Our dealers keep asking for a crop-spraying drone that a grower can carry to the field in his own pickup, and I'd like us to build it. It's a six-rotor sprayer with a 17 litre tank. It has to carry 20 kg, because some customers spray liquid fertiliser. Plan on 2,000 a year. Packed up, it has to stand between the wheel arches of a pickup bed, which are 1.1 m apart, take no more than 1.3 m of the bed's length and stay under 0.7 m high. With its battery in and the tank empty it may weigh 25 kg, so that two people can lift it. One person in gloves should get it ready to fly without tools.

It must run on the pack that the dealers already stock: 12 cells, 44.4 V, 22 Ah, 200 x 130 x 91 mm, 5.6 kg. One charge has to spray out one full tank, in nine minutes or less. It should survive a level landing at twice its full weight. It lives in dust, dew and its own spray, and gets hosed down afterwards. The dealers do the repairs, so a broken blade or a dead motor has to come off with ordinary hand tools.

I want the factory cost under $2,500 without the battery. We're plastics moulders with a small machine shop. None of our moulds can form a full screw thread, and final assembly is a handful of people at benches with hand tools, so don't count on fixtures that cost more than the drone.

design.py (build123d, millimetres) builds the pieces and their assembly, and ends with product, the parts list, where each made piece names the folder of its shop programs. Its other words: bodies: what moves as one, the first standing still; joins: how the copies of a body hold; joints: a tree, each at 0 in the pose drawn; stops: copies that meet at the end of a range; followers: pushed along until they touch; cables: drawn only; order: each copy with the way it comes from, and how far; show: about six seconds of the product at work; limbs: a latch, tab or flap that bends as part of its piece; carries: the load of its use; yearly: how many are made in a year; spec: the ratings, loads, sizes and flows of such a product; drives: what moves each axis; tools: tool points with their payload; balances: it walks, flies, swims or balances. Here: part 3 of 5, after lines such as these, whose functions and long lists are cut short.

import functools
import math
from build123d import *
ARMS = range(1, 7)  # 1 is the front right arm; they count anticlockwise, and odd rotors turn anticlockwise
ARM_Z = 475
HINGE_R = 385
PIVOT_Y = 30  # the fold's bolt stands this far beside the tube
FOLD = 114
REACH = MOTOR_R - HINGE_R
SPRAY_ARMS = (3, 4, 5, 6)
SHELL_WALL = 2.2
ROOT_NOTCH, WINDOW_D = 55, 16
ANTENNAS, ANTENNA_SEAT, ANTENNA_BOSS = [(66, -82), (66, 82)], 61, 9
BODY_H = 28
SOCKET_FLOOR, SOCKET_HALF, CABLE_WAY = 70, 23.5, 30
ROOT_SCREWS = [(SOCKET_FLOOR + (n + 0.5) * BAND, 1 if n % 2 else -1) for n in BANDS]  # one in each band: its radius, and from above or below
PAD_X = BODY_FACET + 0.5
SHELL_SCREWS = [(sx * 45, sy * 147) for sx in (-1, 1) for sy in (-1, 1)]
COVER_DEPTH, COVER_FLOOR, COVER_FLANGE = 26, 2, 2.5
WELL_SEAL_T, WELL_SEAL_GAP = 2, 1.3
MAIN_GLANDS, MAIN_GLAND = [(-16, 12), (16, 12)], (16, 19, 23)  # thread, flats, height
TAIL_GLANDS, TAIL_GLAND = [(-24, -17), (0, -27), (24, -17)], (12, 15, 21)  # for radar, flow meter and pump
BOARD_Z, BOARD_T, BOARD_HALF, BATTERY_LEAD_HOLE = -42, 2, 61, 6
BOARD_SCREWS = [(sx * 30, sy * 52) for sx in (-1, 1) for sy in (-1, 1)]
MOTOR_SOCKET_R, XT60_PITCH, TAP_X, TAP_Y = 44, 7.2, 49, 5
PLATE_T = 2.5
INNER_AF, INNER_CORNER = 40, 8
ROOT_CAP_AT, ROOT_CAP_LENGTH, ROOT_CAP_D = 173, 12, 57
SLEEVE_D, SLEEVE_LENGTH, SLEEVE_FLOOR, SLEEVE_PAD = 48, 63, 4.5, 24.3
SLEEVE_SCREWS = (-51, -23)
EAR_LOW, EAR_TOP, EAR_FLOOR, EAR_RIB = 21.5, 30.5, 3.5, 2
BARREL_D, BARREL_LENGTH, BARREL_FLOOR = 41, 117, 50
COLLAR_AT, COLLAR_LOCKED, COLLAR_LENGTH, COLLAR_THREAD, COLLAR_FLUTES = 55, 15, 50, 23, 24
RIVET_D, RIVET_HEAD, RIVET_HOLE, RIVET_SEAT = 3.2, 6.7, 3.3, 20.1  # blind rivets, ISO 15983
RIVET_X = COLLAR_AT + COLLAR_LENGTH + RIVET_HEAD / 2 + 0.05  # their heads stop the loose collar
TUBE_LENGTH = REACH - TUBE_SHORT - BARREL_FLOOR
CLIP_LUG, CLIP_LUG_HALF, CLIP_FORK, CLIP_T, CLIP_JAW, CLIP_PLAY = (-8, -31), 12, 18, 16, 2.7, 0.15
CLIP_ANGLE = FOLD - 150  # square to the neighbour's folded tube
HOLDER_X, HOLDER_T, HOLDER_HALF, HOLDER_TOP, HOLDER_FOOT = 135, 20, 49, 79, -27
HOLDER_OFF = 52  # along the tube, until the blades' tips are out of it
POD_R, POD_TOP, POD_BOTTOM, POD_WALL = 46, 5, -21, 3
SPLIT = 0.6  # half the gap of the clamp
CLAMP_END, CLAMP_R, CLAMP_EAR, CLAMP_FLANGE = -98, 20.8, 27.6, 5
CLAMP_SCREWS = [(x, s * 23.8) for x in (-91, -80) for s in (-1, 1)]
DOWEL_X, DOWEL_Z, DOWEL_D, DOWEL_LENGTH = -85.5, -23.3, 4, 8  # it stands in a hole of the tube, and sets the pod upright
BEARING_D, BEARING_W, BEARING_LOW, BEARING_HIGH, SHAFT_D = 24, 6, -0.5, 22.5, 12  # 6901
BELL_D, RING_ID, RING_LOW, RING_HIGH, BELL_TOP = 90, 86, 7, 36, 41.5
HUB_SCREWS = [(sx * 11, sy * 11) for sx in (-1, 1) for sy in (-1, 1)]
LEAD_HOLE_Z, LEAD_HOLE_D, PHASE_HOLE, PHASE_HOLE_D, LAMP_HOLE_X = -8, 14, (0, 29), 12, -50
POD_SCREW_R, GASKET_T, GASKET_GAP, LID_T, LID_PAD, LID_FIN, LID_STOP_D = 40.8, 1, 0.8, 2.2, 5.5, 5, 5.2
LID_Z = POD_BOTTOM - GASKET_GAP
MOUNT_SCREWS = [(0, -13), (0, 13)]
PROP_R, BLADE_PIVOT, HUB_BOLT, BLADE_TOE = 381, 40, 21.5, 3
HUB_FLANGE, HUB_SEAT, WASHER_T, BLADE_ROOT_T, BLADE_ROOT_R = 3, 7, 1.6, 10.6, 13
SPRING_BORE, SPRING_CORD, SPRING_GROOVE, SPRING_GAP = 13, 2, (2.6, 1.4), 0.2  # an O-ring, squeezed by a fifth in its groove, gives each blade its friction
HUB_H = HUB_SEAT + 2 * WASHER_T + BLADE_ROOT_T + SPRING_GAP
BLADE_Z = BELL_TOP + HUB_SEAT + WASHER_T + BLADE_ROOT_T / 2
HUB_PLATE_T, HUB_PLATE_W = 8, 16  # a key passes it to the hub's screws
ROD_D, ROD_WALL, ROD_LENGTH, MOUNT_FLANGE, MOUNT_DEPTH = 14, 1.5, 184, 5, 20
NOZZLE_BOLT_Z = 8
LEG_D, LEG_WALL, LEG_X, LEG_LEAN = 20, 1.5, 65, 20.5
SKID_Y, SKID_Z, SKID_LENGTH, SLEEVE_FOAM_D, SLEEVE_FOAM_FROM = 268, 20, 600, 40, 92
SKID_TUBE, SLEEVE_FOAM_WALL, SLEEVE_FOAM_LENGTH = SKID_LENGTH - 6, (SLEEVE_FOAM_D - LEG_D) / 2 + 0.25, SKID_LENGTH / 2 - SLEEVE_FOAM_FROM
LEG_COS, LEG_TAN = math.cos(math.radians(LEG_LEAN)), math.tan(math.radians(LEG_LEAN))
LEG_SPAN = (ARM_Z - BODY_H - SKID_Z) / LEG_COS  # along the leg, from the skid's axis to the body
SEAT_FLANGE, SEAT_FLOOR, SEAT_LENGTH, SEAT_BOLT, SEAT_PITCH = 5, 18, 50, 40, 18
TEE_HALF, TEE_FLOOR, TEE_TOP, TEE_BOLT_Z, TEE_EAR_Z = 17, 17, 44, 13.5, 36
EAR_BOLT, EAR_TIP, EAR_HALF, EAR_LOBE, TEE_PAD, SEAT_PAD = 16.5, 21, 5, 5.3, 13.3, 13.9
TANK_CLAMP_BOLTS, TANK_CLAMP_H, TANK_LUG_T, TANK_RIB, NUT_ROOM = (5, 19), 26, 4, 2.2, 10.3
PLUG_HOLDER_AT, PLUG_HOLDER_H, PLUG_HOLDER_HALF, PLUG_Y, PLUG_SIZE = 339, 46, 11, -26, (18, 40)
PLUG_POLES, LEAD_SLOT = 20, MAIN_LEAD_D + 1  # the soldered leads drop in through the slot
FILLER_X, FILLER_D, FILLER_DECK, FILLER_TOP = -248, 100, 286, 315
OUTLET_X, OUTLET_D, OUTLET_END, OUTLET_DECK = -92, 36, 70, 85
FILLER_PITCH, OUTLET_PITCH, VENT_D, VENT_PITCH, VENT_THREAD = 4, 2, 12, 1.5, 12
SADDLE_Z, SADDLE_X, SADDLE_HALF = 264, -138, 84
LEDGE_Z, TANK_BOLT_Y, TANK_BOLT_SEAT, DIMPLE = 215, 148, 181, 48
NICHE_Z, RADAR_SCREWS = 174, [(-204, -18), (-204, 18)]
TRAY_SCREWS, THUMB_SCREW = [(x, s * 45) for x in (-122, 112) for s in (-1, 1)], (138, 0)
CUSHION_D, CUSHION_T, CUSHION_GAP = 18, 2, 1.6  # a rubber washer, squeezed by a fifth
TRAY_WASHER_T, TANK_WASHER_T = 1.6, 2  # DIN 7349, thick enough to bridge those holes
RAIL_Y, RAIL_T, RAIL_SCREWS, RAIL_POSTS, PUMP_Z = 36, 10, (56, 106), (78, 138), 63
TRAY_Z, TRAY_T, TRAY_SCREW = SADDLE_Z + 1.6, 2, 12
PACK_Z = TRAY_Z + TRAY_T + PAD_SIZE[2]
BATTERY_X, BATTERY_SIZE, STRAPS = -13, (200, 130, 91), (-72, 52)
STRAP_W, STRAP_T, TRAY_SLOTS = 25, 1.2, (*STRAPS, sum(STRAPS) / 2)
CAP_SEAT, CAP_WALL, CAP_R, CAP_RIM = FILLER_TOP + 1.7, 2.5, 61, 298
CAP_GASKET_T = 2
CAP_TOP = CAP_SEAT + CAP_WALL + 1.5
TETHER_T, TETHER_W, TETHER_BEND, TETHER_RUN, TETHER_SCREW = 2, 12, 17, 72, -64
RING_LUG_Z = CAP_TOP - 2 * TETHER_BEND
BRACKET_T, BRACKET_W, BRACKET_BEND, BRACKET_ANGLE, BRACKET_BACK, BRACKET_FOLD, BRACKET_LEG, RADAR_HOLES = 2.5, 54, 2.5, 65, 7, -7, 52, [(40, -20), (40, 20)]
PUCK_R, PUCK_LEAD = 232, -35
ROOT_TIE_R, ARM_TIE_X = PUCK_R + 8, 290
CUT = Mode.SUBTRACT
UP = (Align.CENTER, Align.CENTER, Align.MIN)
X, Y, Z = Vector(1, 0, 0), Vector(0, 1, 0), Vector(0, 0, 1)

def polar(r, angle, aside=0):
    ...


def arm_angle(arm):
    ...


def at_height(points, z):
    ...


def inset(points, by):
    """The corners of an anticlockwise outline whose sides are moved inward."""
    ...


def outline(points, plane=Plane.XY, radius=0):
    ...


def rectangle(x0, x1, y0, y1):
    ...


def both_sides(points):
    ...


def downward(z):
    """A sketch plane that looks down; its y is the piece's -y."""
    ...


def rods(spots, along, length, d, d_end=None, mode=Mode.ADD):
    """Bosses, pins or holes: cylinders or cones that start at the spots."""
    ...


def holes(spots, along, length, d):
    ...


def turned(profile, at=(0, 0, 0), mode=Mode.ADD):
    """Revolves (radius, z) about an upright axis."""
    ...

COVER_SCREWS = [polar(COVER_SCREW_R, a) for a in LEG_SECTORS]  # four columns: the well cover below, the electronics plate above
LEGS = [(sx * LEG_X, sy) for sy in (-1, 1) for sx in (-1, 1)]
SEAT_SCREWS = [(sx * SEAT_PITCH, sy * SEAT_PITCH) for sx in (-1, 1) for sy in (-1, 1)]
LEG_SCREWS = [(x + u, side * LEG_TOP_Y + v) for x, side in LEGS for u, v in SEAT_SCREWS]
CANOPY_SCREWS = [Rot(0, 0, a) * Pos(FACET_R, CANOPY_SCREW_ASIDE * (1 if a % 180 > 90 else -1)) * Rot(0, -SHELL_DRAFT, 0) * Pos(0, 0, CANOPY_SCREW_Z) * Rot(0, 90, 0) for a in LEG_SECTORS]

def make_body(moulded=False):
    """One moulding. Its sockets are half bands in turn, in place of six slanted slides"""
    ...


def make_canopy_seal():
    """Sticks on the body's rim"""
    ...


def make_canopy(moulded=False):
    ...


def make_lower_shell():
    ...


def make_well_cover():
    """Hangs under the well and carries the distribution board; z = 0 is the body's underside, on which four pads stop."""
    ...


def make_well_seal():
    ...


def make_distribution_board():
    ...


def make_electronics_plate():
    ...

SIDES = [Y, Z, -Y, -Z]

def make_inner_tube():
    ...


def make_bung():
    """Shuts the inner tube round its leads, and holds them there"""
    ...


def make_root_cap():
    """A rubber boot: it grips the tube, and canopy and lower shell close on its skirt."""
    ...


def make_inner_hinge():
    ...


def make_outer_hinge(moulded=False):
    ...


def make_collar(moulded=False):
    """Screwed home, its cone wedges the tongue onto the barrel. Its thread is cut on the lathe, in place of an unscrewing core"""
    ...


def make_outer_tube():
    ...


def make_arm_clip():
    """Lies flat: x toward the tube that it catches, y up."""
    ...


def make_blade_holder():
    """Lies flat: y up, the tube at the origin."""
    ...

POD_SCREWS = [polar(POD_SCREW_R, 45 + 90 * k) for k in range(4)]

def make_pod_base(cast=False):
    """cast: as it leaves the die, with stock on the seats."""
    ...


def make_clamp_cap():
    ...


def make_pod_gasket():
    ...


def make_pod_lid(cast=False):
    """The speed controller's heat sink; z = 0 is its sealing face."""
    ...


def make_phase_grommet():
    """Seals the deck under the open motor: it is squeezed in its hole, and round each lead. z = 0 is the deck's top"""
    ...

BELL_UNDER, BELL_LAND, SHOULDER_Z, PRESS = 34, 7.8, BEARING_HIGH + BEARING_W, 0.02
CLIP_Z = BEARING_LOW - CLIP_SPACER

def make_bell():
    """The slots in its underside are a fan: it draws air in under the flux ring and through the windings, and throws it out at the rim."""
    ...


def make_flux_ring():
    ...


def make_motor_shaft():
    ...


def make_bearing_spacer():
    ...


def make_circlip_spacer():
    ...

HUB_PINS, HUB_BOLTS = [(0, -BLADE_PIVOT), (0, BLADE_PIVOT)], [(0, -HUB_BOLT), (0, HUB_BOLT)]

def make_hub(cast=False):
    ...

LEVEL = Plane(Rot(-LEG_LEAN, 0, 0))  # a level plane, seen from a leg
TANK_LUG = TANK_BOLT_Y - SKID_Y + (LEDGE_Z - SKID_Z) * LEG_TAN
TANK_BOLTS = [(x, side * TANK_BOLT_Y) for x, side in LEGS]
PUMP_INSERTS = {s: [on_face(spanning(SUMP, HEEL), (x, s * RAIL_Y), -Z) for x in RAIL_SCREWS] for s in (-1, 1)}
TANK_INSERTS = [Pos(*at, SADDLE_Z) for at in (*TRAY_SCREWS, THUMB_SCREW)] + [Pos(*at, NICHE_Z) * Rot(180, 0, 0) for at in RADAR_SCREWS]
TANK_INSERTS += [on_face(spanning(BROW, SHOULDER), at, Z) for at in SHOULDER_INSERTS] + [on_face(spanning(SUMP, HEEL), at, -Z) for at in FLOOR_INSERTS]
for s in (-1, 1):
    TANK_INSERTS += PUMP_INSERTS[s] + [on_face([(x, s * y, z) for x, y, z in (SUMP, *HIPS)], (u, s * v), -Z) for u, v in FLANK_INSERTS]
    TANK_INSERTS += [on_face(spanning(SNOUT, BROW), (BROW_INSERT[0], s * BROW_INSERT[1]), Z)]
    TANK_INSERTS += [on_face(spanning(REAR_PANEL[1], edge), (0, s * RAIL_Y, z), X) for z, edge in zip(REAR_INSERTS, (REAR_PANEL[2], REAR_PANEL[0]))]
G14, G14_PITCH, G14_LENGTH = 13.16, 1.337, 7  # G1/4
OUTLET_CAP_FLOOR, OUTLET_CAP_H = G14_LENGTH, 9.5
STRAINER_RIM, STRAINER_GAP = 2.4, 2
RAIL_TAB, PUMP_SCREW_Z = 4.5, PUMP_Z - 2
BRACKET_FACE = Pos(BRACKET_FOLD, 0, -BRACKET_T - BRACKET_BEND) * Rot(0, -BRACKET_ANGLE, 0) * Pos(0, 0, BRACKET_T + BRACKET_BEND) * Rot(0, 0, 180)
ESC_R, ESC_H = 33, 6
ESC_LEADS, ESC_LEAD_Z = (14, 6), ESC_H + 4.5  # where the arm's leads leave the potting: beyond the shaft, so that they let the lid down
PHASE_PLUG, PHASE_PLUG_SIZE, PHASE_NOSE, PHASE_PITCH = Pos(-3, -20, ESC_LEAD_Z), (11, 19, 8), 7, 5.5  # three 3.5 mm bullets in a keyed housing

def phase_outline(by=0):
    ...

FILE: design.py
def make_speed_controller():
    with BuildPart() as esc:
        Cylinder(ESC_R, 1.5, align=UP)  # the heat plate, with the transistors on it, is bonded to the lid
        rods([(0, 0, 1.5)], Z, ESC_H - 1.5, 2 * ESC_R - 1)  # board and potting
        rods([(*polar(26.5, angle), ESC_H) for angle in (122, 208)], Z, 12.5, 10)  # bus capacitors
        with Locations((ESC_LEADS[0] + 3, ESC_LEADS[1], ESC_H)):
            Box(6, 12, 9, align=UP)
        extrude(PHASE_PLUG * Pos(0, 0, -0.5) * phase_outline(-0.5), -PHASE_NOSE - 2)  # the socket for the motor
        extrude(PHASE_PLUG * phase_outline(1), -PHASE_NOSE, mode=CUT)
    return esc.part


def make_phase_plug():
    with BuildPart() as plug:
        extrude(phase_outline(), PHASE_PLUG_SIZE[0])
        extrude(phase_outline(1 - PRESS), -PHASE_NOSE)
    return plug.part


def make_pod_lamp():
    with BuildPart() as lamp:
        extrude(outline(rectangle(-72, -POD_R - 0.5, -11, 11), downward(-16), 5), 13, taper=8)
        fillet(lamp.faces().sort_by(Axis.Z)[0].edges(), 2.5)
        holes([(-80, 0, 0)], X, 40, 2 * CLAMP_R + 0.06)
    return lamp.part


NOZZLE_SEAT, NOZZLE_LENGTH, NOZZLE_FLATS = 14, 26, 19.4


def make_nozzle_body():
    """z = 0 is the rod's end. Strainer and anti-drip diaphragm lie inside."""
    with BuildPart() as body:
        turned([(0, -NOZZLE_LENGTH - 9), (8, -NOZZLE_LENGTH - 9), (8, -NOZZLE_LENGTH), (9.5, -NOZZLE_LENGTH), (9.5, NOZZLE_SEAT), (0, NOZZLE_SEAT)])
        rods([(-NOZZLE_FLATS / 2, 0, NOZZLE_BOLT_Z)], X, NOZZLE_FLATS, 7)
        holes([(0, 0, 0)], Z, NOZZLE_SEAT, ROD_D + 0.1)
        holes([(-NOZZLE_FLATS / 2, 0, NOZZLE_BOLT_Z)], X, NOZZLE_FLATS, 3.2)
        rods([(0, 0, -11)], -X, 16, 17)
        with BuildSketch(Plane.YZ.offset(-15)):
            with Locations((0, -11)):
                Circle(12.5)
                with PolarLocations(12.5, 8):
                    Circle(1.6)
        extrude(amount=-14)
        rods([(0, 0, -6)], Y, 19, 10)
        rods([(0, 14, -6)], Z, 16, 10)
        holes([(0, 14, -6)], Z, 16, 6)
        holes([(0, 0, -6)], Y, 14, 4)
        holes([(0, 0, -4)], -Z, 40, 5)
    return body.part


def make_nozzle_tip():
    with BuildPart() as tip:
        turned([(0, -NOZZLE_LENGTH - 26), (5, -NOZZLE_LENGTH - 26), (6, -NOZZLE_LENGTH - 22), (11.5, -NOZZLE_LENGTH - 22), (12.5, -NOZZLE_LENGTH - 2), (11, -NOZZLE_LENGTH), (0, -NOZZLE_LENGTH)])
        extrude(outline(rectangle(-16, 16, -NOZZLE_LENGTH - 18, -NOZZLE_LENGTH - 2), Plane.XZ, 3), 2, both=True)
        holes([(0, 0, -NOZZLE_LENGTH)], -Z, 9, 16)
        holes([(0, 0, -NOZZLE_LENGTH)], -Z, 26, 1.5)
    return tip.part


PUMP_FRONT, PUMP_NECK, PUMP_REAR, PUMP_PORT, PUMP_D, PUMP_PORT_Y = 23, 72, 146, 48, 52, 38
PUMP_FACE = RAIL_Y - RAIL_T / 2


BARB_ROOT, BARB_CREST, BARB_PITCH, BARBS = 9, 10.5, 4, 3  # for 12 x 8 polyurethane tube


def hose_tail(tip, way):
    """A barbed spigot that points that way; the hose goes on over all its barbs."""
    rods([Vector(tip) - way * (BARB_PITCH * n) for n in range(BARBS)], -way, BARB_PITCH, BARB_ROOT, BARB_CREST)
    rods([tip], -way, BARB_PITCH * BARBS + 4, BARB_ROOT - 0.2)

def make_pump():
    """Its axis is x, through y = z = 0."""
    with BuildPart() as pump:
        rods([(PUMP_NECK, 0, 0)], X, PUMP_REAR - PUMP_NECK, PUMP_D)
        chamfer(pump.faces().sort_by(Axis.X)[-1].edges(), 2)
        extrude(outline(rectangle(-24, 24, -24, 24), Plane.YZ.offset(PUMP_FRONT + 14), 8), PUMP_NECK - PUMP_FRONT - 14)
        extrude(outline(rectangle(-19, 19, -17, 19), Plane.YZ.offset(PUMP_FRONT), 4), 14)  # pressure switch
        extrude(outline(rectangle(44, 66, -10, 10), downward(-24), 6), 4, taper=15)  # valve cover
        screws = [(x, s * 13.5, -24) for x in (41, 68) for s in (-1, 1)] + [(PUMP_FRONT + 6, 0, -17)]
        rods(screws, -Z, 1.8, 5, 4)
        holes([(x, y, z - 1) for x, y, z in screws], -Z, 1, 2)
        rods([(x, -PUMP_FACE, PUMP_SCREW_Z - PUMP_Z) for x in RAIL_POSTS], Y, 2 * PUMP_FACE, 10)
        for s in (-1, 1):
            hose_tail((PUMP_PORT, s * PUMP_PORT_Y, 0), Y * s)
            holes([(x, s * PUMP_FACE, PUMP_SCREW_Z - PUMP_Z) for x in RAIL_POSTS], Y * -s, 8, 4)
        holes([(PUMP_NECK + 18, 0, 0)], X, 36.2, 40.4)
        holes([(PUMP_PORT, -PUMP_PORT_Y, 0)], Y, 2 * PUMP_PORT_Y, 6.5)
        holes([(PUMP_PORT, 0, 0)], X, 88, 8.06)
        holes([(PUMP_PORT + 8, 0, 0)], X, 12, 20)
    return pump.part


def make_pump_rotor():
    with BuildPart() as rotor:
        rods([(PUMP_PORT + 4.5, 0, 0)], X, 83.4, 8)
        rods([(PUMP_NECK + 18.1, 0, 0)], X, 36, 39.6)
        rods([(PUMP_PORT + 9, 0, 1.5)], X, 10, 16)  # the eccentric that works the diaphragm
    return rotor.part


def push_fitting(reach, *ports, eye=None):
    """ports: the way and the hose of each; each ends in its release collar. eye: where its mounting hole lies."""
    square = ports[0][0].cross(ports[-1][0])
    with BuildPart() as fitting:
        if square.length:
            Sphere(max(hose for way, hose in ports) / 2 + 3.2)
        for way, hose in ports:
            rods([(0, 0, 0)], way, reach - 12, hose + 5)
            rods([way * (reach - 13)], way, 10, hose + 7)
            rods([way * (reach - 3)], way, 1.5, hose + 2.4)
            rods([way * (reach - 1.5)], way, 1.5, hose + 6, hose + 5)
        if eye:
            rods([eye - square * 4], square, 8, 7)
            holes([eye - square * 4], square, 8, 3.2)
        for way, hose in ports:
            holes([way * (reach - 12)], way, 12, hose + 0.1)
            holes([way * -1.5], way, reach, hose - (3.4 if way == Y else 3))
    return fitting.part


FITTING_REACH, ELBOW_REACH, FITTING_EYE = 21, 24, 11.5


def make_hose_tee():
    return push_fitting(FITTING_REACH, (X, 8), (-X, 8), (Y, 8), eye=(X + Y) * (FITTING_EYE - 2))


def make_main_tee():
    return push_fitting(FITTING_REACH, (X, 8), (-X, 8), (Y, 12), eye=(X + Y) * FITTING_EYE)


def make_hose_reducer():
    return push_fitting(FITTING_REACH - 4, (-X, 8), (X, 6))


def make_hose_elbow():
    return push_fitting(ELBOW_REACH, (X, 12), (-Z, 12), eye=(X - Z) * FITTING_EYE)


OUTLET_ELBOW_TUBE = 12  # tube outside diameter
OUTLET_ELBOW_HEX = 16  # width across flats
OUTLET_ELBOW_HEX_H = 5.5  # height of the hexagon
OUTLET_ELBOW_BODY = 21  # body diameter
OUTLET_ELBOW_AXIS_H = 17.5  # height of the tube's axis over the seat
OUTLET_ELBOW_REACH = 30  # from the thread's axis to the collar's end
OUTLET_ELBOW_COLLAR = 3  # height of the release collar over the body
OUTLET_ELBOW_INSERT = 23  # depth that the tube goes in, from the collar's end
OUTLET_ELBOW_ORIFICE = 8.4  # narrowest bore


def make_outlet_elbow_stud():
    with BuildPart() as stud:
        with BuildSketch():
            RegularPolygon(OUTLET_ELBOW_HEX / 2, 6, major_radius=False)
        extrude(amount=OUTLET_ELBOW_HEX_H)
        Cylinder(G14 / 2, G14_LENGTH, align=(Align.CENTER, Align.CENTER, Align.MAX))
        chamfer(stud.faces().sort_by(Axis.Z)[0].edges(), G14_PITCH * 0.6)
        Cylinder(OUTLET_ELBOW_ORIFICE / 2 + 1, OUTLET_ELBOW_HEX_H + 4, align=(Align.CENTER, Align.CENTER, Align.MIN))  # the body swivels on this
        Cylinder(OUTLET_ELBOW_ORIFICE / 2, 80, mode=Mode.SUBTRACT)
    return stud.part


def make_outlet_elbow_body():
    up, out = (Align.CENTER, Align.CENTER, Align.MIN), (0, 90, 0)
    with BuildPart() as body:
        with Locations((0, 0, OUTLET_ELBOW_HEX_H + 0.1)):
            Cylinder(OUTLET_ELBOW_BODY / 2, OUTLET_ELBOW_AXIS_H - OUTLET_ELBOW_HEX_H - 0.1, align=up)
        with Locations(Location((0, 0, OUTLET_ELBOW_AXIS_H), out)):
            Cylinder(OUTLET_ELBOW_BODY / 2, OUTLET_ELBOW_REACH - OUTLET_ELBOW_COLLAR, align=up)
            Sphere(OUTLET_ELBOW_BODY / 2)
        chamfer(body.faces().sort_by(Axis.X)[-1].edges(), 0.6)
        with Locations((0, 0, OUTLET_ELBOW_HEX_H)):
            Cylinder(OUTLET_ELBOW_ORIFICE / 2 + 1.05, 4.1, align=up, mode=Mode.SUBTRACT)
            Cylinder(OUTLET_ELBOW_ORIFICE / 2, OUTLET_ELBOW_AXIS_H - OUTLET_ELBOW_HEX_H, align=up, mode=Mode.SUBTRACT)
        with Locations(Location((0, 0, OUTLET_ELBOW_AXIS_H), out)):
            Cylinder(OUTLET_ELBOW_ORIFICE / 2, OUTLET_ELBOW_REACH, align=up, mode=Mode.SUBTRACT)
        with Locations(Location((OUTLET_ELBOW_REACH - OUTLET_ELBOW_INSERT, 0, OUTLET_ELBOW_AXIS_H), out)):
            Cylinder(OUTLET_ELBOW_TUBE / 2 + 0.1, OUTLET_ELBOW_INSERT, align=up, mode=Mode.SUBTRACT)  # the tube stops here
        with Locations(Location((OUTLET_ELBOW_REACH - OUTLET_ELBOW_COLLAR - 6, 0, OUTLET_ELBOW_AXIS_H), out)):
            Cylinder(OUTLET_ELBOW_TUBE / 2 + 1, 6, align=up, mode=Mode.SUBTRACT)  # room for the collar's sleeve
    return body.part


def make_outlet_elbow_collar():
    up, out, x = (Align.CENTER, Align.CENTER, Align.MIN), (0, 90, 0), OUTLET_ELBOW_REACH - OUTLET_ELBOW_COLLAR
    with BuildPart() as collar:
        with Locations(Location((x - 4.5, 0, OUTLET_ELBOW_AXIS_H), out)):
            Cylinder(OUTLET_ELBOW_TUBE / 2 + 0.95, 4.5 + OUTLET_ELBOW_COLLAR, align=up)
        with Locations(Location((x + 1.1, 0, OUTLET_ELBOW_AXIS_H), out)):
            Cylinder(OUTLET_ELBOW_TUBE / 2 + 2, OUTLET_ELBOW_COLLAR - 1.1, align=up)
        chamfer(collar.faces().sort_by(Axis.X)[-1].edges(), 0.3)
        with Locations(Location((x, 0, OUTLET_ELBOW_AXIS_H), out)):
            Cylinder(OUTLET_ELBOW_TUBE / 2 + 0.1, 20, mode=Mode.SUBTRACT)
    return collar.part


METER_HALF = 26


def make_flow_meter():
    with BuildPart() as meter:
        Cylinder(13, 20)
        chamfer(meter.edges().filter_by(GeomType.CIRCLE), 2)
        with PolarLocations(14, 4, 45):
            Cylinder(3, 12)  # the lugs for its lid's screws
        for way in (X, -X):
            hose_tail(way * METER_HALF, way)
        holes([(-METER_HALF, 0, 0)], X, 2 * METER_HALF, 7)
    return meter.part


def make_strainer():
    """Its rubber rim seals the outlet cap."""
    with BuildPart() as strainer:
        turned([(9.5, 0), (OUTLET_D / 2 - 0.3, 0), (OUTLET_D / 2 - 0.3, STRAINER_RIM), (11.5, STRAINER_RIM), (9, 26), (0, 26), (0, 25.2), (8.2, 25.2)])
        holes([(0, -15, z) for z in (9, 15, 21)], Y, 30, 4)
    return strainer.part


def make_vent_valve():
    """Its shoulder seals on the cap, and the tether's eye turns on it."""
    with BuildPart() as vent:
        turned([(1, -VENT_THREAD), (VENT_D / 2, -VENT_THREAD), (VENT_D / 2, 0), (8, 0), (8, TETHER_T + 0.3), (15, TETHER_T + 0.3), (15, TETHER_T + 3.5), (13, TETHER_T + 5), (1, TETHER_T + 5)])
    return vent.part


def unit_box(length, width, height, radius=4):
    """A bought module's case on its adhesive pad, with a row of sockets at each end of x."""
    with BuildPart() as case:
        extrude(outline(rectangle(-length / 2, length / 2, -width / 2, width / 2), radius=radius), height)
        chamfer(case.faces().sort_by(Axis.Z)[-1].edges(), 0.8)
        with Locations(*[(s * length / 2, 0, height / 2) for s in (-1, 1)]):
            Box(6, 0.6 * width, 0.45 * height, mode=CUT)
    return case.part


CONTROLLER_SIZE, POWER_MODULE_SIZE, RECEIVER_SIZE, HUB_SIZE, RTK_SIZE = (72, 46, 21), (54, 38, 13), (52, 40, 13), (56, 68, 14), (58, 72, 22)
MODULE_Y, PAD_MODULE_X = 48, 113


COAX_SOCKETS, COAX_NOSE, COAX_PLUG = [(x, -RECEIVER_SIZE[1] / 2, RECEIVER_SIZE[2] / 2) for x in (-12, 12)], (3.6, 4), (5, 9)  # MCX, snap-on


def make_receiver():
    with BuildPart() as receiver:
        add(unit_box(*RECEIVER_SIZE))
        holes(COAX_SOCKETS, Y, COAX_NOSE[1], COAX_NOSE[0])
    return receiver.part


def make_antenna_plug():
    with BuildPart() as plug:
        rods([(0, 0, 0)], -Z, COAX_NOSE[1], COAX_NOSE[0] + PRESS)
        rods([(0, 0, 0)], Z, COAX_PLUG[1], COAX_PLUG[0])
    return plug.part


def make_camera():
    """Looks along +x from its pad."""
    with BuildPart() as camera:
        extrude(outline(rectangle(-12, 12, -9, 9), Plane.YZ, 3), 13)
        rods([(13, 0, 0)], X, 6.5, WINDOW_D - 1)
    return camera.part


def make_antenna():
    with BuildPart() as antenna:
        turned([(0, -ANTENNA_BOSS - 5), (3, -ANTENNA_BOSS - 5), (3, 0), (6, 0), (6, 3), (4.4, 4), (3.8, 90), (2.5, 92), (0, 92)])
    return antenna.part


def thin_nut(d, flats, high):
    with BuildPart() as nut:
        with BuildSketch():
            RegularPolygon(flats / 2, 6, major_radius=False)
            Circle(d / 2, mode=CUT)
        extrude(amount=high)
    return nut.part


MAST_H, SADDLE_LENGTH, MAST_TIES = 56, 36, (-12.5, 12.5)
SADDLE = [(9, 3), (16.5, -4.5)]  # half of the foot's back: across the tube, and above it
OVER_SADDLE = [(-INNER_AF / 2 - z, y) for y, z in [(INNER_AF / 2, -15), *SADDLE[::-1]]]


def make_puck_mast():
    """Its vee foot straddles the tube's slanted faces; two ties go over it, between its rims."""
    apex, (top, high), (wide, low) = INNER_AF / 2 * (math.sqrt(2) - 1), *SADDLE
    foot = lambda rim: [(s * y, z) for s in (1, -1) for y, z in [(top, high + rim), (wide, low + rim), (wide - 2, low - 2)][::s]]
    with BuildPart() as mast:
        extrude(outline(foot(0), Plane.YZ), SADDLE_LENGTH / 2, both=True)
        for s in (-1, 1):
            extrude(outline(foot(1.5), Plane.YZ.offset(s * SADDLE_LENGTH / 2)), -2 * s)
        extrude(outline([(-apex - 10, -10), (apex + 10, -10), (apex - 0.3, 0.3), (0.3 - apex, 0.3)], Plane.YZ), SADDLE_LENGTH, both=True, mode=CUT)
        turned([(0, high), (7, high), (7, high + 2), (4.4, high + 4), (4.4, 16), (3.5, 17), (3.5, MAST_H - 6), (14, MAST_H - 2), (14, MAST_H), (0, MAST_H)])
    return mast.part


def make_puck():
    with BuildPart() as puck:
        turned([(0, 0), (31, 0), (34, 6), (34, 11), (29, 14), (0, 15)])
    return puck.part


def make_battery():
    length, width, height = BATTERY_SIZE
    with BuildPart() as battery:
        for s in (-1, 1):  # two bricks of six cells in one wrap
            with Locations((0, s * (width / 4 + 0.25), height / 2)):
                brick = Box(length, width / 2 - 0.5, height, mode=Mode.PRIVATE)
            add(brick.fillet(5, brick.edges()))
        with Locations((0, 0, height / 2)):
            Box(length - 12, 14, height - 12)
    return battery.part


def make_strap():
    """Its tail is drawn back through a ring, and closes on itself across the pack and down its side."""
    width, height, t = BATTERY_SIZE[1] / 2, BATTERY_SIZE[2], STRAP_T
    with BuildPart() as strap:
        extrude(outline(rectangle(-width - t, width + t, TRAY_Z - PACK_Z - t, height + t), Plane.YZ, 2), STRAP_W / 2, both=True)
        extrude(outline(rectangle(-width - 2 * t, width - 8, 20, height + 2 * t), Plane.YZ, 3), STRAP_W / 2, both=True)
        extrude(outline(rectangle(-STRAP_W / 2 - 3, STRAP_W / 2 + 3, width - 16, width - 4), Plane.XY.offset(height), 3), 3)
        extrude(outline(rectangle(-width, width, TRAY_Z - PACK_Z, height), Plane.YZ, 0.8), STRAP_W, both=True, mode=CUT)
    return strap.part


XT60_H, XT60_NOSE = 12, 7


def xt60(by=0):
    """The keyed outline of an XT60 pair."""
    return outline(inset([(4, 7.8), (-4, 7.8), (-4, -5), (-1.5, -7.8), (1.5, -7.8), (4, -5)], by))


def make_motor_socket():
    with BuildPart() as socket:
        extrude(xt60(), XT60_H)
        extrude(Pos(0, 0, XT60_H) * xt60(0.8), -XT60_NOSE, mode=CUT)
    return socket.part


def make_motor_plug():
    with BuildPart() as plug:
        extrude(xt60(), XT60_H)
        extrude(xt60(0.8 - PRESS), -XT60_NOSE)
    return plug.part


MAIN_LENGTH, MAIN_NOSE, MAIN_FLANGE = 28, 12, 2


def main_outline(by=0):
    return outline(inset(rectangle(-PLUG_SIZE[0] / 2, PLUG_SIZE[0] / 2, -PLUG_SIZE[1] / 2, PLUG_SIZE[1] / 2), by), Plane.YZ, 2 - by)


def make_main_socket():
    """Its flange takes the push of the plug, and four barbs the pull."""
    back, side = -MAIN_FLANGE - 2 * PLUG_HOLDER_HALF - 0.1, PLUG_SIZE[0] / 2
    with BuildPart() as socket:
        extrude(main_outline(0.05), -MAIN_LENGTH)
        extrude(main_outline(-1.5), -MAIN_FLANGE)
        for z in (-PLUG_POLES / 2, PLUG_POLES / 2):
            extrude(outline(both_sides([(-MAIN_LENGTH + 0.3, side - 0.1), (back - 0.5, side + 0.6), (back, side + 0.6)]), Plane.XY.offset(z)), 3, both=True)
        extrude(main_outline(1), -MAIN_NOSE, mode=CUT)
    return socket.part


def make_battery_plug():
    with BuildPart() as plug:
        extrude(main_outline(), MAIN_LENGTH)
        extrude(main_outline(1 - PRESS), -MAIN_NOSE)
    return plug.part


TAIL_THREAD, TAIL_LENGTH, TAIL_GRIP = 8, 27, 5  # sealed M8 connectors, IEC 61076-2-104


def make_tail_socket():
    """On the aircraft's lead, with its coupling nut; z = 0 is the nut's mouth."""
    with BuildPart() as socket:
        turned([(0, 0), (5, 0), (5, -8), (4.5, -8), (4.5, -18), (3, -TAIL_LENGTH), (0, -TAIL_LENGTH)])
        holes([(0, 0, 0)], -Z, TAIL_GRIP, TAIL_THREAD)
        rods([(0, 0, -1)], -Z, TAIL_GRIP, 5.3)
        with Locations((2.7, 0)):
            Box(1.4, 1.4, 2 * TAIL_GRIP, mode=CUT)  # the keyway
    return socket.part


def make_tail_plug():
    r = TAIL_THREAD / 2
    with BuildPart() as plug:
        turned([(0, -TAIL_GRIP), (r - 0.4, -TAIL_GRIP), (r, 0.4 - TAIL_GRIP), (r, 1), (5, 1), (5, 6), (4.5, 6), (4.5, 17), (3, TAIL_LENGTH), (0, TAIL_LENGTH)])
        holes([(0, 0, -TAIL_GRIP)], Z, TAIL_GRIP, 5.5)
        with Locations((2.8, 0, 0.5)):
            Box(1.2, 1.2, 2 * TAIL_GRIP - 1)  # the key
    return plug.part


def make_charge_plug():
    with BuildPart() as plug:
        turned([(0, 0), (4, 0), (6.5, 9), (6.5, 30), (5, 31), (5, 38), (3.5, 38), (3.5, 26), (0, 26)])
    return plug.part


RADAR_SIZE, RADAR_GLAND = (52, 70, 13), (RADAR_HOLES[0][0] + 18, 0, -7)


def make_radar():
    """Its back lies on the bracket's leg."""
    length, width, height = RADAR_SIZE
    with BuildPart() as radar:
        with BuildSketch(Plane.XY.shift_origin((RADAR_HOLES[0][0], 0, 0))) as flange:
            Rectangle(length, width)
            chamfer(flange.vertices(), 4)
            with GridLocations(24, width - 8, 2, 2):
                SlotOverall(11, 3.4, mode=CUT)
            with Locations((length / 2, 0)):
                Trapezoid(32, 6, 60, rotation=90, mode=CUT)
        extrude(amount=8)
        with BuildSketch(Plane((RADAR_HOLES[0][0] - 1, 0, 8))):
            RectangleRounded(length - 8, width - 15, 5)
        extrude(amount=height - 8, taper=8)
        chamfer(radar.faces().sort_by(Axis.Z)[-1].edges(), 1.2)
        rods([RADAR_GLAND], Z, -RADAR_GLAND[2], 6, 8)
        holes(at_height(RADAR_HOLES, 0), Z, 7, 3)
    return radar.part


# ---------------------------------------------------------------- where the copies go

PLACES, BODIES, JOINS, ORDER = {}, {"frame": []}, [], []
FLIP = Rot(180, 0, 0)
ALONG_X = Rot(0, 90, 0)  # turns a piece's z that way
CENTRE = Pos(0, 0, ARM_Z)
ROOTS = {k: CENTRE * Rot(0, 0, arm_angle(k)) for k in ARMS}
HINGES = {k: ROOTS[k] * Pos(HINGE_R, 0) for k in ARMS}
OUTERS = {k: HINGES[k] * Pos(0, PIVOT_Y) * Rot(0, 0, FOLD) * Pos(0, -PIVOT_Y) for k in ARMS}
PODS = {k: OUTERS[k] * Pos(REACH, 0) for k in ARMS}
FEET = [Pos(x, side * SKID_Y, SKID_Z) * Rot(0, 0, 90 - 90 * side) * Rot(LEG_LEAN, 0, 0) for x, side in LEGS]


def point(frame, *at):
    return [round(v, 3) for v in (frame * Pos(*at)).position]


def way_of(frame, way):
    return [round(v, 5) for v in (frame * Pos(Vector(way).normalized())).position - frame.position]


def facing(at, way):
    return Plane(at, z_dir=way).location


def fit(piece, *places, body="frame"):
    """Gives the piece copies at these places, and returns their names."""
    known = PLACES.setdefault(piece, [])
    names = [f"{piece}-{len(known) + n + 1}" for n in range(len(places))]
    known += places
    BODIES.setdefault(body, []).extend(names)
    return names


def place_of(copy):
    piece, _, number = copy.rpartition("-")
    return PLACES[piece][int(number) - 1]


def put(copies, way=None, travel=40, steps=ORDER):
    """A step of the assembly. Without a way, each copy comes along its own z, as a screw or nut does."""
    ways = {}
    for copy in copies:
        ways.setdefault(tuple(way_of(place_of(copy), Z) if way is None else way), []).append(copy)
    steps += [{"put": same, "from": list(w), "travel": travel} for w, same in ways.items()]
    return copies


def join(copies, to, how):
    JOINS.extend([copy, to[0], how] for copy in copies)
    return copies


def in_place(copies, how="tied", steps=ORDER):
    steps.append({"put": copies, "in_place": how})
    return copies


def put_group(name, own_steps, way, travel, steps=ORDER):
    ORDER.append({"group": name, "steps": own_steps})
    put([f"@{name}"], way, travel, steps)


def bolted(screw, nut, frame, grip, body="frame", steps=ORDER, travel=45):
    """A bolt along the frame's z through a grip about its origin, and its nut."""
    put(fit(screw, frame * Pos(0, 0, grip / 2), body=body), travel=travel, steps=steps)
    put(fit(nut, frame * FLIP * Pos(0, 0, grip / 2), body=body), travel=12, steps=steps)


UPWARD, DOWNWARD = (0, 0, 1), (0, 0, -1)


# Body, with its inserts and the distribution board
BODY = put(fit("Body", CENTRE), UPWARD)
put(join(fit("Insert M4", *[CENTRE * Pos(*at, -BODY_H) * FLIP for at in LEG_SCREWS]), BODY, "press"), travel=12)
put(join(fit("Insert M3", *[CENTRE * Pos(*at, -BODY_H) * FLIP for at in COVER_SCREWS + SHELL_SCREWS], *[CENTRE * Pos(*at, BODY_H) for at in COVER_SCREWS],
             *[CENTRE * at * Pos(0, 0, -SHELL_WALL - 0.1) for at in CANOPY_SCREWS]), BODY, "press"), travel=8)
steps, WELL_FLOOR = [], -BODY_H - COVER_DEPTH
COVER = put(fit("Well cover", CENTRE * Pos(0, 0, -BODY_H)), UPWARD, steps=steps)
put(join(fit("Insert M3", *[CENTRE * Pos(*at, BOARD_Z) for at in BOARD_SCREWS]), COVER, "press"), travel=20, steps=steps)
for piece, spots in (("Main gland", MAIN_GLANDS), ("Tail gland", TAIL_GLANDS)):
    put(fit(piece, *[CENTRE * Pos(*at, WELL_FLOOR) * FLIP for at in spots]), travel=10, steps=steps)
    put(fit(f"{piece} nut", *[CENTRE * Pos(*at, WELL_FLOOR + COVER_FLOOR) for at in spots]), travel=30, steps=steps)
BOARD = put(fit("Distribution board", CENTRE * Pos(0, 0, BOARD_Z)), UPWARD, steps=steps)
put(fit("Board screw", *[CENTRE * Pos(*at, BOARD_Z + BOARD_T) for at in BOARD_SCREWS]), steps=steps)
SOCKETS = put(join(fit("Motor socket", *[ROOTS[k] * Pos(MOTOR_SOCKET_R, 0, BOARD_Z + BOARD_T) for k in ARMS]), BOARD, "solder"), steps=steps)
put(join(fit("Well seal", CENTRE * Pos(0, 0, -BODY_H - WELL_SEAL_GAP)), COVER, "glue"), steps=steps)
put_group("distribution", steps, DOWNWARD, 40)
put(fit("Cover screw", *[CENTRE * Pos(*at, -BODY_H - WELL_SEAL_GAP - COVER_FLANGE) * FLIP for at in COVER_SCREWS]))
TAILS = [facing((x, -80, ARM_Z + WELL_FLOOR - TAIL_GLAND[2] - 16), -Y) for x, y in TAIL_GLANDS]  # they hang on their leads, over the pack
TAIL_UNITS = ("Radar", "Meter", "Pump")

# Leg seats, inner arms and lower shell
for foot in FEET:
    top = foot * Pos(0, 0, LEG_SPAN)
    put(fit("Leg seat", top), DOWNWARD)
    put(fit("Seat screw", *[top * LEVEL.location * Pos(*at, -SEAT_FLANGE) * FLIP for at in SEAT_SCREWS]), travel=60)
for k in ARMS:
    outward, steps = way_of(ROOTS[k], X), []
    tube = put(fit("Inner tube", ROOTS[k] * Pos(SOCKET_FLOOR, 0)), steps=steps)
    put(join(fit("Bung", ROOTS[k] * Pos(SOCKET_FLOOR, 0) * ALONG_X), tube, "press"), way_of(ROOTS[k], -X), 20, steps)
    put_group(f"inner arm {k}", steps, outward, 130)
    put(fit("Tube screw", *[ROOTS[k] * facing((r, 0, way * SOCKET_HALF), Z * way) for r, way in ROOT_SCREWS]), travel=15)
    put(join(fit("Root cap", ROOTS[k] * Pos(ROOT_CAP_AT, 0) * ALONG_X), tube, "press"), outward, 220)
    hinge = put(fit("Inner hinge", HINGES[k]), outward, 70)
    put(join(fit("Pivot bush", *[HINGES[k] * facing((0, PIVOT_Y, s * EAR_TOP), Z * s) for s in (-1, 1)]), hinge, "press"), travel=15)
    put(fit("Tube screw", *[HINGES[k] * facing(X * x + way * SLEEVE_PAD, way) for way in SIDES for x in SLEEVE_SCREWS]), travel=25)
    put(join(fit("Motor plug", ROOTS[k] * Pos(MOTOR_SOCKET_R, 0, BOARD_Z + BOARD_T + XT60_H)), [SOCKETS[k - 1]], "press"), travel=60)
put(join(fit("Camera", CENTRE * Rot(0, 0, 180) * Pos(PAD_X, 0)), BODY, "glue"), (-1, 0, 0))
put(join(fit("Status lamp", CENTRE * Pos(PAD_X, 0)), BODY, "glue"), (1, 0, 0))
put(fit("Lower shell", CENTRE), DOWNWARD, 90)
put(fit("Shell screw", *[CENTRE * Pos(*at, -BODY_H - SHELL_WALL) * FLIP for at in SHELL_SCREWS]))

# The tank is built aside, and hangs on the legs' clamps
steps = []
TANK_COPY = put(fit("Tank", Location()), UPWARD, steps=steps)
put(join(fit("Tank insert", *TANK_INSERTS), TANK_COPY, "press"), travel=15, steps=steps)
put(join(fit("Filler neck", Pos(FILLER_X, 0, FILLER_TOP)) + fit("Outlet neck", Pos(OUTLET_X, 0, OUTLET_END) * FLIP), TANK_COPY, "weld"), steps=steps)
OUTLET = Pos(OUTLET_X, 0, OUTLET_END - STRAINER_GAP)
put(fit("Strainer", OUTLET * Pos(0, 0, (STRAINER_GAP - STRAINER_RIM) / 2)), DOWNWARD, steps=steps)
put(fit("Outlet cap", OUTLET), DOWNWARD, steps=steps)
OUTLET_ELBOW = OUTLET * Pos(0, 0, -OUTLET_CAP_FLOOR) * Rot(0, 0, 60) * FLIP
put(fit("Outlet elbow stud", OUTLET_ELBOW) + fit("Outlet elbow body", OUTLET_ELBOW, body="outlet elbow") + fit("Outlet elbow collar", OUTLET_ELBOW, body="outlet elbow"), DOWNWARD, steps=steps)
FILLER, cap_steps = Pos(FILLER_X, 0), []
put(join(fit("Tether ring", FILLER), ["Filler neck-1"], "snap"), steps=steps)
put(fit("Filler cap", FILLER), steps=cap_steps)
put(fit("Cap gasket", FILLER * Pos(0, 0, (FILLER_TOP + CAP_SEAT - CAP_GASKET_T) / 2)), DOWNWARD, 12, cap_steps)
put(fit("Vent valve", FILLER * Pos(0, 0, CAP_TOP)), steps=cap_steps)
put(fit("Vent nut", FILLER * Pos(0, 0, CAP_SEAT) * FLIP), steps=cap_steps)
put_group("cap", cap_steps, UPWARD, 45, steps)
in_place(fit("Tether", FILLER * Pos(0, 0, CAP_TOP)), steps=steps)  # its eye is stretched over the breather
put(fit("Tether nut", FILLER * Pos(TETHER_SCREW, 0, RING_LUG_Z + 4)), (-1, 0, 0), 12, steps)
put(fit("Tether screw", FILLER * Pos(TETHER_SCREW, 0, RING_LUG_Z - TETHER_T) * FLIP), travel=20, steps=steps)
put(fit("Tray spacer", *[Pos(*at, SADDLE_Z) for at in (*TRAY_SCREWS, THUMB_SCREW)]), steps=steps)
put(fit("Battery tray", Pos(0, 0, TRAY_Z)), travel=60, steps=steps)
put(join(fit("Battery pad", Pos(BATTERY_X, 0, TRAY_Z + TRAY_T)), ["Battery tray-1"], "glue"), steps=steps)
put(fit("Tray washer", *[Pos(*at, TRAY_Z + TRAY_T) for at in (*TRAY_SCREWS, THUMB_SCREW)]), steps=steps)
put(fit("Tray screw", *[Pos(*at, TRAY_Z + TRAY_T + TRAY_WASHER_T) for at in TRAY_SCREWS]) + fit("Thumb screw", Pos(*THUMB_SCREW, TRAY_Z + TRAY_T + TRAY_WASHER_T)), steps=steps)
for s in (-1, 1):
    put(fit("Pump rail", Pos(0, s * RAIL_Y) * Rot(90, 0, 0)), DOWNWARD, steps=steps)
    seats = [at * Pos(0, 0, RAIL_TAB) for at in PUMP_INSERTS[s]]
    put(fit("Rail washer", *seats), travel=70, steps=steps)
    put(fit("Rail screw", *[seat * Pos(0, 0, 0.8) for seat in seats]), travel=70, steps=steps)
PUMP_AXIS = Pos(0, 0, PUMP_Z)
PUMP = fit("Pump", PUMP_AXIS)
put(PUMP + fit("Pump rotor", PUMP_AXIS, body="pump rotor"), DOWNWARD, 50, steps)
put(fit("Pump screw", *[facing((x, s * (RAIL_Y + RAIL_T / 2), PUMP_SCREW_Z), Y * s) for s in (-1, 1) for x in RAIL_POSTS]), travel=20, steps=steps)
BRACKET = Pos(RADAR_SCREWS[0][0], 0, NICHE_Z)
put(fit("Radar bracket", BRACKET), DOWNWARD, 60, steps)
put(fit("Bracket screw", *[Pos(*at, NICHE_Z - BRACKET_T) * FLIP for at in RADAR_SCREWS]), travel=60, steps=steps)
put(fit("Radar", BRACKET * BRACKET_FACE), way_of(BRACKET_FACE, (1, 0, 0.3)), 70, steps)
put(fit("Radar screw", *[BRACKET * BRACKET_FACE * Pos(*at, -BRACKET_T) * FLIP for at in RADAR_HOLES]), travel=10, steps=steps)
TANK_STEPS = steps

# Legs and skids. Clamps and tees stay slack until tank and skids have set them
HEAD_OUT = [Rot(0, 90 if x * side > 0 else -90, 0) for x, side in LEGS]
LUGS = [foot * Pos(0, 0, (LEDGE_Z - SKID_Z) / LEG_COS) for foot in FEET]
TEES = [foot * Rot(0, 0, 90 - 90 * side) for foot, (x, side) in zip(FEET, LEGS)]
for n, foot in enumerate(FEET):
    down = way_of(foot, -Z)
    leg = put(fit("Leg", foot * Pos(0, 0, TEE_FLOOR)), down, 60)
    bolted("Leg bolt", "Nut M4", foot * Pos(0, 0, LEG_SPAN - SEAT_BOLT) * HEAD_OUT[n], 2 * SEAT_PAD)
    if n == 3:
        holder = foot * Pos(0, 0, PLUG_HOLDER_AT)
        HOLDER = put(join(fit("Plug holder", holder), leg, "clamp"), down, PLUG_HOLDER_AT + 50)
        bolted("Clamp bolt", "Nut M3", holder * Pos(0, EAR_BOLT, PLUG_HOLDER_H / 2) * ALONG_X, 2 * EAR_HALF, travel=20)
        MAIN_PLUG = holder * Pos(PLUG_HOLDER_HALF + MAIN_FLANGE, PLUG_Y, PLUG_HOLDER_H / 2)
        MAIN_SOCKET = put(join(fit("Main socket", MAIN_PLUG), HOLDER, "snap"), (1, 0, 0))
    steps = []
    put(join(fit("Tank clamp", LUGS[n]), leg, "clamp"), down, steps=steps)
    put(fit("Tank sleeve", LUGS[n] * LEVEL.location * Pos(0, TANK_LUG, TANK_LUG_T) * Rot(0, 0, 90)), travel=70, steps=steps)
    put_group(f"tank clamp {n + 1}", steps, down, 250)
    put(join(fit("Skid tee", TEES[n]), leg, "clamp"), down)
put_group("tank", TANK_STEPS, DOWNWARD, 330)
put(fit("Tank cushion", *[Pos(*at, TANK_BOLT_SEAT + (CUSHION_T - CUSHION_GAP) / 2) * FLIP for at in TANK_BOLTS]))
put(fit("Tank washer", *[Pos(*at, TANK_BOLT_SEAT - CUSHION_GAP) * FLIP for at in TANK_BOLTS]))
put(fit("Tank bolt", *[Pos(*at, TANK_BOLT_SEAT - CUSHION_GAP - TANK_WASHER_T) * FLIP for at in TANK_BOLTS]), travel=60)
for lug, head_out in zip(LUGS, HEAD_OUT):
    for z in TANK_CLAMP_BOLTS:
        bolted("Clamp bolt", "Nut M3", lug * Pos(0, EAR_BOLT, z) * head_out, 2 * EAR_HALF, travel=20)
for name, at in zip(TAIL_UNITS, TAILS):
    put(fit(f"{name} socket", at), (0, -1, 0), 100)
    put(fit(f"{name} plug", at), travel=20)
for n, s in enumerate((-1, 1)):
    skid = put(fit("Skid", Pos(-SKID_TUBE / 2, s * SKID_Y, SKID_Z) * ALONG_X), (1, 0, 0), SKID_LENGTH)
    JOINS += [[f"Skid tee-{2 * n + m}", skid[0], "clamp"] for m in (1, 2)]
    for tee in TEES[2 * n:2 * n + 2]:
        bolted("Clamp bolt", "Nut M3", tee * Pos(-EAR_BOLT, 0, TEE_EAR_Z) * Rot(-90 * s, 0, 0), 2 * EAR_HALF, travel=20)
        bolted("Tee bolt", "Nut M3", tee * Pos(0, 0, TEE_BOLT_Z) * Rot(-90 * s, 0, 0), 2 * TEE_PAD)
    put(join(fit("Skid sleeve", *[facing((e * SLEEVE_FOAM_FROM, s * SKID_Y, SKID_Z), X * e) for e in (-1, 1)]), skid, "press"), travel=220)  # the foam is stretched on

# Outer arms
for k in ARMS:
    at, arm, along = OUTERS[k], f"arm {k}", way_of(OUTERS[k], X)
    put(fit("Outer hinge", at, body=arm), way_of(HINGES[k], Y))
    bolted("Pivot bolt", "Nut M5", HINGES[k] * Pos(0, PIVOT_Y), 2 * EAR_TOP, travel=70)
    put(fit("Collar", at * Pos(COLLAR_AT, 0) * ALONG_X, body=f"collar {k}"), along, 80)
for k in ARMS:
    lug = HINGES[k] * Pos(*CLIP_LUG) * Rot(0, 0, CLIP_ANGLE)
    put(fit("Arm clip", lug * Rot(90, 0, 0)), way_of(lug, X))
    bolted("Clip bolt", "Nut M4", lug, 2 * CLIP_FORK, travel=55)
for k in ARMS:
    at, arm = OUTERS[k], f"arm {k}"
    put(join(fit("Outer tube", at * Pos(BARREL_FLOOR, 0), body=arm), [f"Outer hinge-{k}"], "glue"), way_of(at, X), TUBE_LENGTH + 20)
    put(join(fit("Rivet", *[at * facing(X * RIVET_X + way * RIVET_SEAT, way) for way in (Z, -Z)], body=arm), [f"Outer tube-{k}"], "stake"), travel=15)

# Pods, each built aside
for k in ARMS:
    at, arm, rotor, steps, bell_steps = PODS[k], f"arm {k}", f"rotor {k}", [], []
    base = put(fit("Pod base", at, body=arm), steps=steps)
    put(join(fit("Phase grommet", at * Pos(*PHASE_HOLE, POD_TOP), body=arm) + fit("Lead grommet", at * facing((-POD_R - 0.7, 0, LEAD_HOLE_Z), -X), body=arm), base, "snap"), travel=12, steps=steps)
    put(join(fit("Pod dowel", at * Pos(DOWEL_X, 0, DOWEL_Z), body=arm), base, "press"), travel=30, steps=steps)
    core = join(fit("Stator core", at, body=arm), base, "glue")
    put(core + fit("Stator winding", at, body=arm), steps=steps)
    for z in (BEARING_HIGH, BEARING_LOW):
        inner = fit("Bearing inner ring", at * Pos(0, 0, z), body=rotor)
        put(join(fit("Bearing outer ring", at * Pos(0, 0, z), body=arm), base, "press") + inner, DOWNWARD, 55, steps)
        JOINS.append([inner[0], f"Motor shaft-{k}", "press"])  # a transition fit between shoulder, spacer and circlip
        if z == BEARING_HIGH:
            put(fit("Bearing spacer", at * Pos(0, 0, BEARING_LOW + BEARING_W), body=rotor), DOWNWARD, 50, steps)
    put(join(fit("Bore circlip", at * Pos(0, 0, BEARING_LOW - 1.2), body=arm), base, "snap"), DOWNWARD, 25, steps)
    bell = put(fit("Bell", at, body=rotor), steps=bell_steps)
    put(join(fit("Motor shaft", at, body=rotor), bell, "press"), travel=50, steps=bell_steps)
    flux = put(join(fit("Flux ring", at, body=rotor), bell, "glue"), DOWNWARD, 45, bell_steps)
    put(join(fit("Magnet ring", at, body=rotor), flux, "glue"), DOWNWARD, 45, bell_steps)
    put_group(f"bell {k}", bell_steps, UPWARD, 55, steps)
    put(fit("Circlip spacer", at * Pos(0, 0, CLIP_Z), body=rotor), DOWNWARD, 25, steps)
    put(join(fit("Shaft circlip", at * Pos(0, 0, CLIP_Z - 1), body=rotor), [f"Motor shaft-{k}"], "snap"), DOWNWARD, 25, steps)
    esc_steps = []  # the motor is plugged in before the controller goes up
    esc = put(fit("Speed controller", at * Pos(0, 0, LID_Z), body=arm), steps=esc_steps)
    put(join(fit("Phase plug", at * Pos(0, 0, LID_Z) * PHASE_PLUG, body=arm), esc, "press"), way_of(at, X), 10, esc_steps)
    put_group(f"controller {k}", esc_steps, DOWNWARD, 25, steps)
    put(fit("Pod gasket", at * Pos(0, 0, POD_BOTTOM - (GASKET_GAP + GASKET_T) / 2), body=arm), DOWNWARD, 10, steps)
    join(esc, put(fit("Pod lid", at * Pos(0, 0, LID_Z), body=arm), DOWNWARD, 10, steps), "glue")
    put(fit("Lid screw", *[at * Pos(*spot, LID_Z - LID_T) * FLIP for spot in POD_SCREWS], body=arm), travel=15, steps=steps)
    put(join(fit("Pod lamp", at, body=arm), base, "glue"), DOWNWARD, 20, steps)
    put_group(f"pod {k}", steps, DOWNWARD, 70)
    put(fit("Clamp cap", at, body=arm))
    put(fit("Clamp screw", *[at * Pos(*spot, SPLIT + CLAMP_FLANGE) for spot in CLAMP_SCREWS], body=arm))
    JOINS += [[f"{half}-{k}", f"Outer tube-{k}", "clamp"] for half in ("Pod base", "Clamp cap")]

# Drop rods and nozzles
MOUNT_Z = LID_Z - LID_PAD
NOZZLES = {k: PODS[k] * Pos(0, 0, MOUNT_Z - MOUNT_FLANGE - ROD_LENGTH) for k in SPRAY_ARMS}
REDUCERS = {k: PODS[k] * Pos(-38, 14, -60) * Rot(0, 35, 0) for k in SPRAY_ARMS}
for k, at in NOZZLES.items():
    arm = f"arm {k}"
    mount = put(fit("Rod mount", PODS[k] * Pos(0, 0, MOUNT_Z), body=arm), DOWNWARD)
    put(fit("Mount screw", *[PODS[k] * Pos(*spot, MOUNT_Z - MOUNT_FLANGE) * FLIP for spot in MOUNT_SCREWS], body=arm))
    put(join(fit("Drop rod", at, body=arm), mount, "glue"), DOWNWARD)
    put(fit("Nozzle body", at, body=arm) + fit("Nozzle tip", at, body=arm), DOWNWARD)
    bolted("Nozzle bolt", "Nut M3", at * Pos(0, 0, NOZZLE_BOLT_Z) * Rot(0, -90, 0), NOZZLE_FLATS, arm, travel=30)

# Electronics and canopy
DECK = CENTRE * Pos(0, 0, BODY_H)
PLATE = put(fit("Electronics plate", DECK))
put(fit("Board screw", *[DECK * Pos(*at, PLATE_T) for at in COVER_SCREWS]))
for piece, y in (("Flight controller", 0), ("Power module", MODULE_Y), ("Receiver", -MODULE_Y)):
    put(join(fit(piece, DECK * Pos(0, y, PLATE_T)), PLATE, "glue"))
for piece, x in (("Positioning receiver", -PAD_MODULE_X), ("Bus hub", PAD_MODULE_X)):
    put(join(fit(piece, DECK * Pos(x, 0)), BODY, "glue"))
COAX_PLUGS = [DECK * Pos(0, -MODULE_Y, PLATE_T) * facing(at, -Y) for at in COAX_SOCKETS]
put(join(fit("Antenna plug", *COAX_PLUGS), ["Receiver-1"], "press"), travel=10)  # with the canopy held above on its leads
put(join(fit("Canopy seal", DECK), BODY, "glue"))
steps = []
put(fit("Canopy", CENTRE), steps=steps)
put(fit("Antenna", *[CENTRE * Pos(*at, ANTENNA_SEAT) for at in ANTENNAS]), steps=steps)
put(fit("Antenna nut", *[CENTRE * Pos(*at, ANTENNA_SEAT - ANTENNA_BOSS) * FLIP for at in ANTENNAS]), steps=steps)
put_group("canopy", steps, UPWARD, 90)
put(fit("Shell screw", *[CENTRE * at for at in CANOPY_SCREWS]), travel=15)
MAST = ROOTS[1] * Pos(PUCK_R, 0, INNER_AF / 2)
MAST_COPY = put(join(fit("Puck mast", MAST), ["Inner tube-1"], "glue"))
in_place(join(join(fit("Mast tie", *[ROOTS[1] * Pos(PUCK_R + x, 0) * ALONG_X for x in MAST_TIES]), ["Inner tube-1"], "tie"), MAST_COPY, "tie"))
put(join(fit("Puck", MAST * Pos(0, 0, MAST_H)), MAST_COPY, "glue"))

# Battery
PACK = Pos(BATTERY_X, 0, PACK_Z)
BATTERY = fit("Battery", PACK)
ORDER.append({"put": BATTERY, "path": [[0, 0, 12], [300, 0, 0]]})
in_place(join(fit("Strap", *[Pos(x, 0, PACK_Z) for x in STRAPS]), BATTERY, "tie"))
JOINS += [[f"Strap-{n}", "Battery tray-1", "tie"] for n in (1, 2)]  # closed by hook and loop
put(join(fit("Battery plug", MAIN_PLUG), MAIN_SOCKET, "press"), (1, 0, 0))
CHARGE_PLUGS = [facing((196, -165, 280), (0.9, -0.25, -0.36)), facing((158, -152, 316), (0.8, -0.2, -0.56))]
put(fit("Charge plug", *CHARGE_PLUGS), UPWARD, 20)  # they come with the pack and hang on its leads

# Hose fittings and ties; meter, elbow, tees and reducers hang in their hoses
ELBOW_Y = PUMP_PORT_Y + ELBOW_REACH + 6
PUMP_ELBOW = Plane((PUMP_PORT, ELBOW_Y, PUMP_Z), x_dir=-X, z_dir=Y).location
METER = Pos(-12, ELBOW_Y - 6, PUMP_Z - 6) * Rot(0, 0, 10) * Rot(0, -10, 0)
STUB_R, STUB_TURN = 40, 40  # the short hose from the pump to the tee
MAIN_TEE = Pos(PUMP_PORT - STUB_R, -PUMP_PORT_Y, PUMP_Z) * Rot(0, 0, -STUB_TURN) * Pos(STUB_R, -FITTING_REACH)
LEG_TEES = [Plane((LEG_X + 20, s * 172, 338), x_dir=Z, z_dir=-Y).location for s in (-1, 1)]
LEG_TIES = [foot * Pos(0, 0, 253) * Rot(0, 0, 90 - 90 * side) for foot, (x, side) in zip(FEET, LEGS)]
put(fit("Flow meter", METER), DOWNWARD, 20)
put(fit("Hose elbow", PUMP_ELBOW), travel=20)
put(fit("Main tee", MAIN_TEE), (0, -1, 0), 20)
put(fit("Hose tee", *LEG_TEES), (1, 0, 0), 20)
for k, at in REDUCERS.items():
    put(fit("Hose reducer", at, body=f"arm {k}"), DOWNWARD, 20)
    in_place(join(fit("Arm tie", OUTERS[k] * Pos(ARM_TIE_X, 0) * ALONG_X, body=f"arm {k}"), [f"Outer tube-{k}"], "tie"))
    in_place(join(fit("Root tie", ROOTS[k] * Pos(ROOT_TIE_R, 0) * ALONG_X), [f"Inner tube-{k}"], "tie"))
for n, piece in ((0, "Leg tie"), (1, "Lead tie"), (3, "Leg tie")):
    in_place(join(fit(piece, LEG_TIES[n]), [f"Leg-{n + 1}"], "tie"))

# Propellers, and the holders that keep their blades for transport
BLADES = {}
for k in ARMS:
    at, rotor, steps = PODS[k] * Pos(0, 0, BELL_TOP), f"rotor {k}", []
    on_pins = lambda piece, z: put(fit(piece, *[at * Pos(*spot, z) for spot in HUB_PINS], body=rotor), steps=steps)
    hub = put(fit("Hub", at, body=rotor), steps=steps)
    join(on_pins("Blade pin", 0), hub, "press")
    on_pins("Blade washer", HUB_SEAT)
    for letter, s in (("a", -1), ("b", 1)):
        root = PODS[k] * Pos(0, s * BLADE_PIVOT, BLADE_Z) * Rot(0, 0, 180 + s * BLADE_TOE)
        name, blade_steps = f"blade {k}{letter}", []
        copy = put(fit("Blade CCW" if k % 2 else "Blade CW", root, body=name), steps=blade_steps)
        put(join(fit("Blade bush", root, body=name), copy, "press"), travel=15, steps=blade_steps)
        put_group(name, blade_steps, UPWARD, 40, steps)
        BLADES[name] = k, s, copy[0]
    on_pins("Blade washer", HUB_H - SPRING_GAP - WASHER_T)
    on_pins("Blade spring", HUB_H + (SPRING_GROOVE[1] - SPRING_GAP) / 2)
    put(fit("Hub plate", at * Pos(0, 0, HUB_H), body=rotor), steps=steps)
    put(fit("Hub bolt", *[at * Pos(*spot, HUB_H + HUB_PLATE_T) for spot in HUB_BOLTS], body=rotor), steps=steps)
    put_group(f"propeller {k}", steps, UPWARD, 40)
    put(fit("Hub screw", *[at * Pos(*spot, HUB_FLANGE) for spot in HUB_SCREWS], body=rotor))
for k in ARMS:
    holder = fit("Blade holder", OUTERS[k] * Pos(HOLDER_X, 0) * Plane.YZ.location, body=f"holder {k}")
    ORDER.append({"put": holder, "path": [[HOLDER_OFF * v for v in way_of(OUTERS[k], -X)], [0, 0, 90]]})


def copies(piece, shape):
    return [place * shape for place in PLACES[piece]]


if __name__ == "__main__":
    assembly = Compound(children=[
        *copies("Body", make_body()),  # Body
        *copies("Canopy", make_canopy()),  # Canopy
        *copies("Canopy seal", make_canopy_seal()),  # Canopy seal
        *copies("Lower shell", make_lower_shell()),  # Lower shell
        *copies("Well cover", make_well_cover()),  # Well cover
        *copies("Well seal", make_well_seal()),  # Well seal
        *copies("Distribution board", make_distribution_board()),  # Distribution board
        *copies("Electronics plate", make_electronics_plate()),  # Electronics plate
        *copies("Inner tube", make_inner_tube()),  # Inner tube
        *copies("Bung", make_bung()),  # Bung
        *copies("Root cap", make_root_cap()),  # Root cap
        *copies("Inner hinge", make_inner_hinge()),  # Inner hinge
        *copies("Outer hinge", make_outer_hinge()),  # Outer hinge
        *copies("Collar", make_collar()),  # Collar
        *copies("Outer tube", make_outer_tube()),  # Outer tube
        *copies("Arm clip", make_arm_clip()),  # Arm clip
        *copies("Blade holder", make_blade_holder()),  # Blade holder
        *copies("Pod base", make_pod_base()),  # Pod base
        *copies("Clamp cap", make_clamp_cap()),  # Clamp cap
        *copies("Pod lid", make_pod_lid()),  # Pod lid
        *copies("Pod gasket", make_pod_gasket()),  # Pod gasket
        *copies("Phase grommet", make_phase_grommet()),  # Phase grommet
        *copies("Bell", make_bell()),  # Bell
        *copies("Flux ring", make_flux_ring()),  # Flux ring
        *copies("Motor shaft", make_motor_shaft()),  # Motor shaft
        *copies("Bearing spacer", make_bearing_spacer()),  # Bearing spacer
        *copies("Circlip spacer", make_circlip_spacer()),  # Circlip spacer
        *copies("Hub", make_hub()),  # Hub
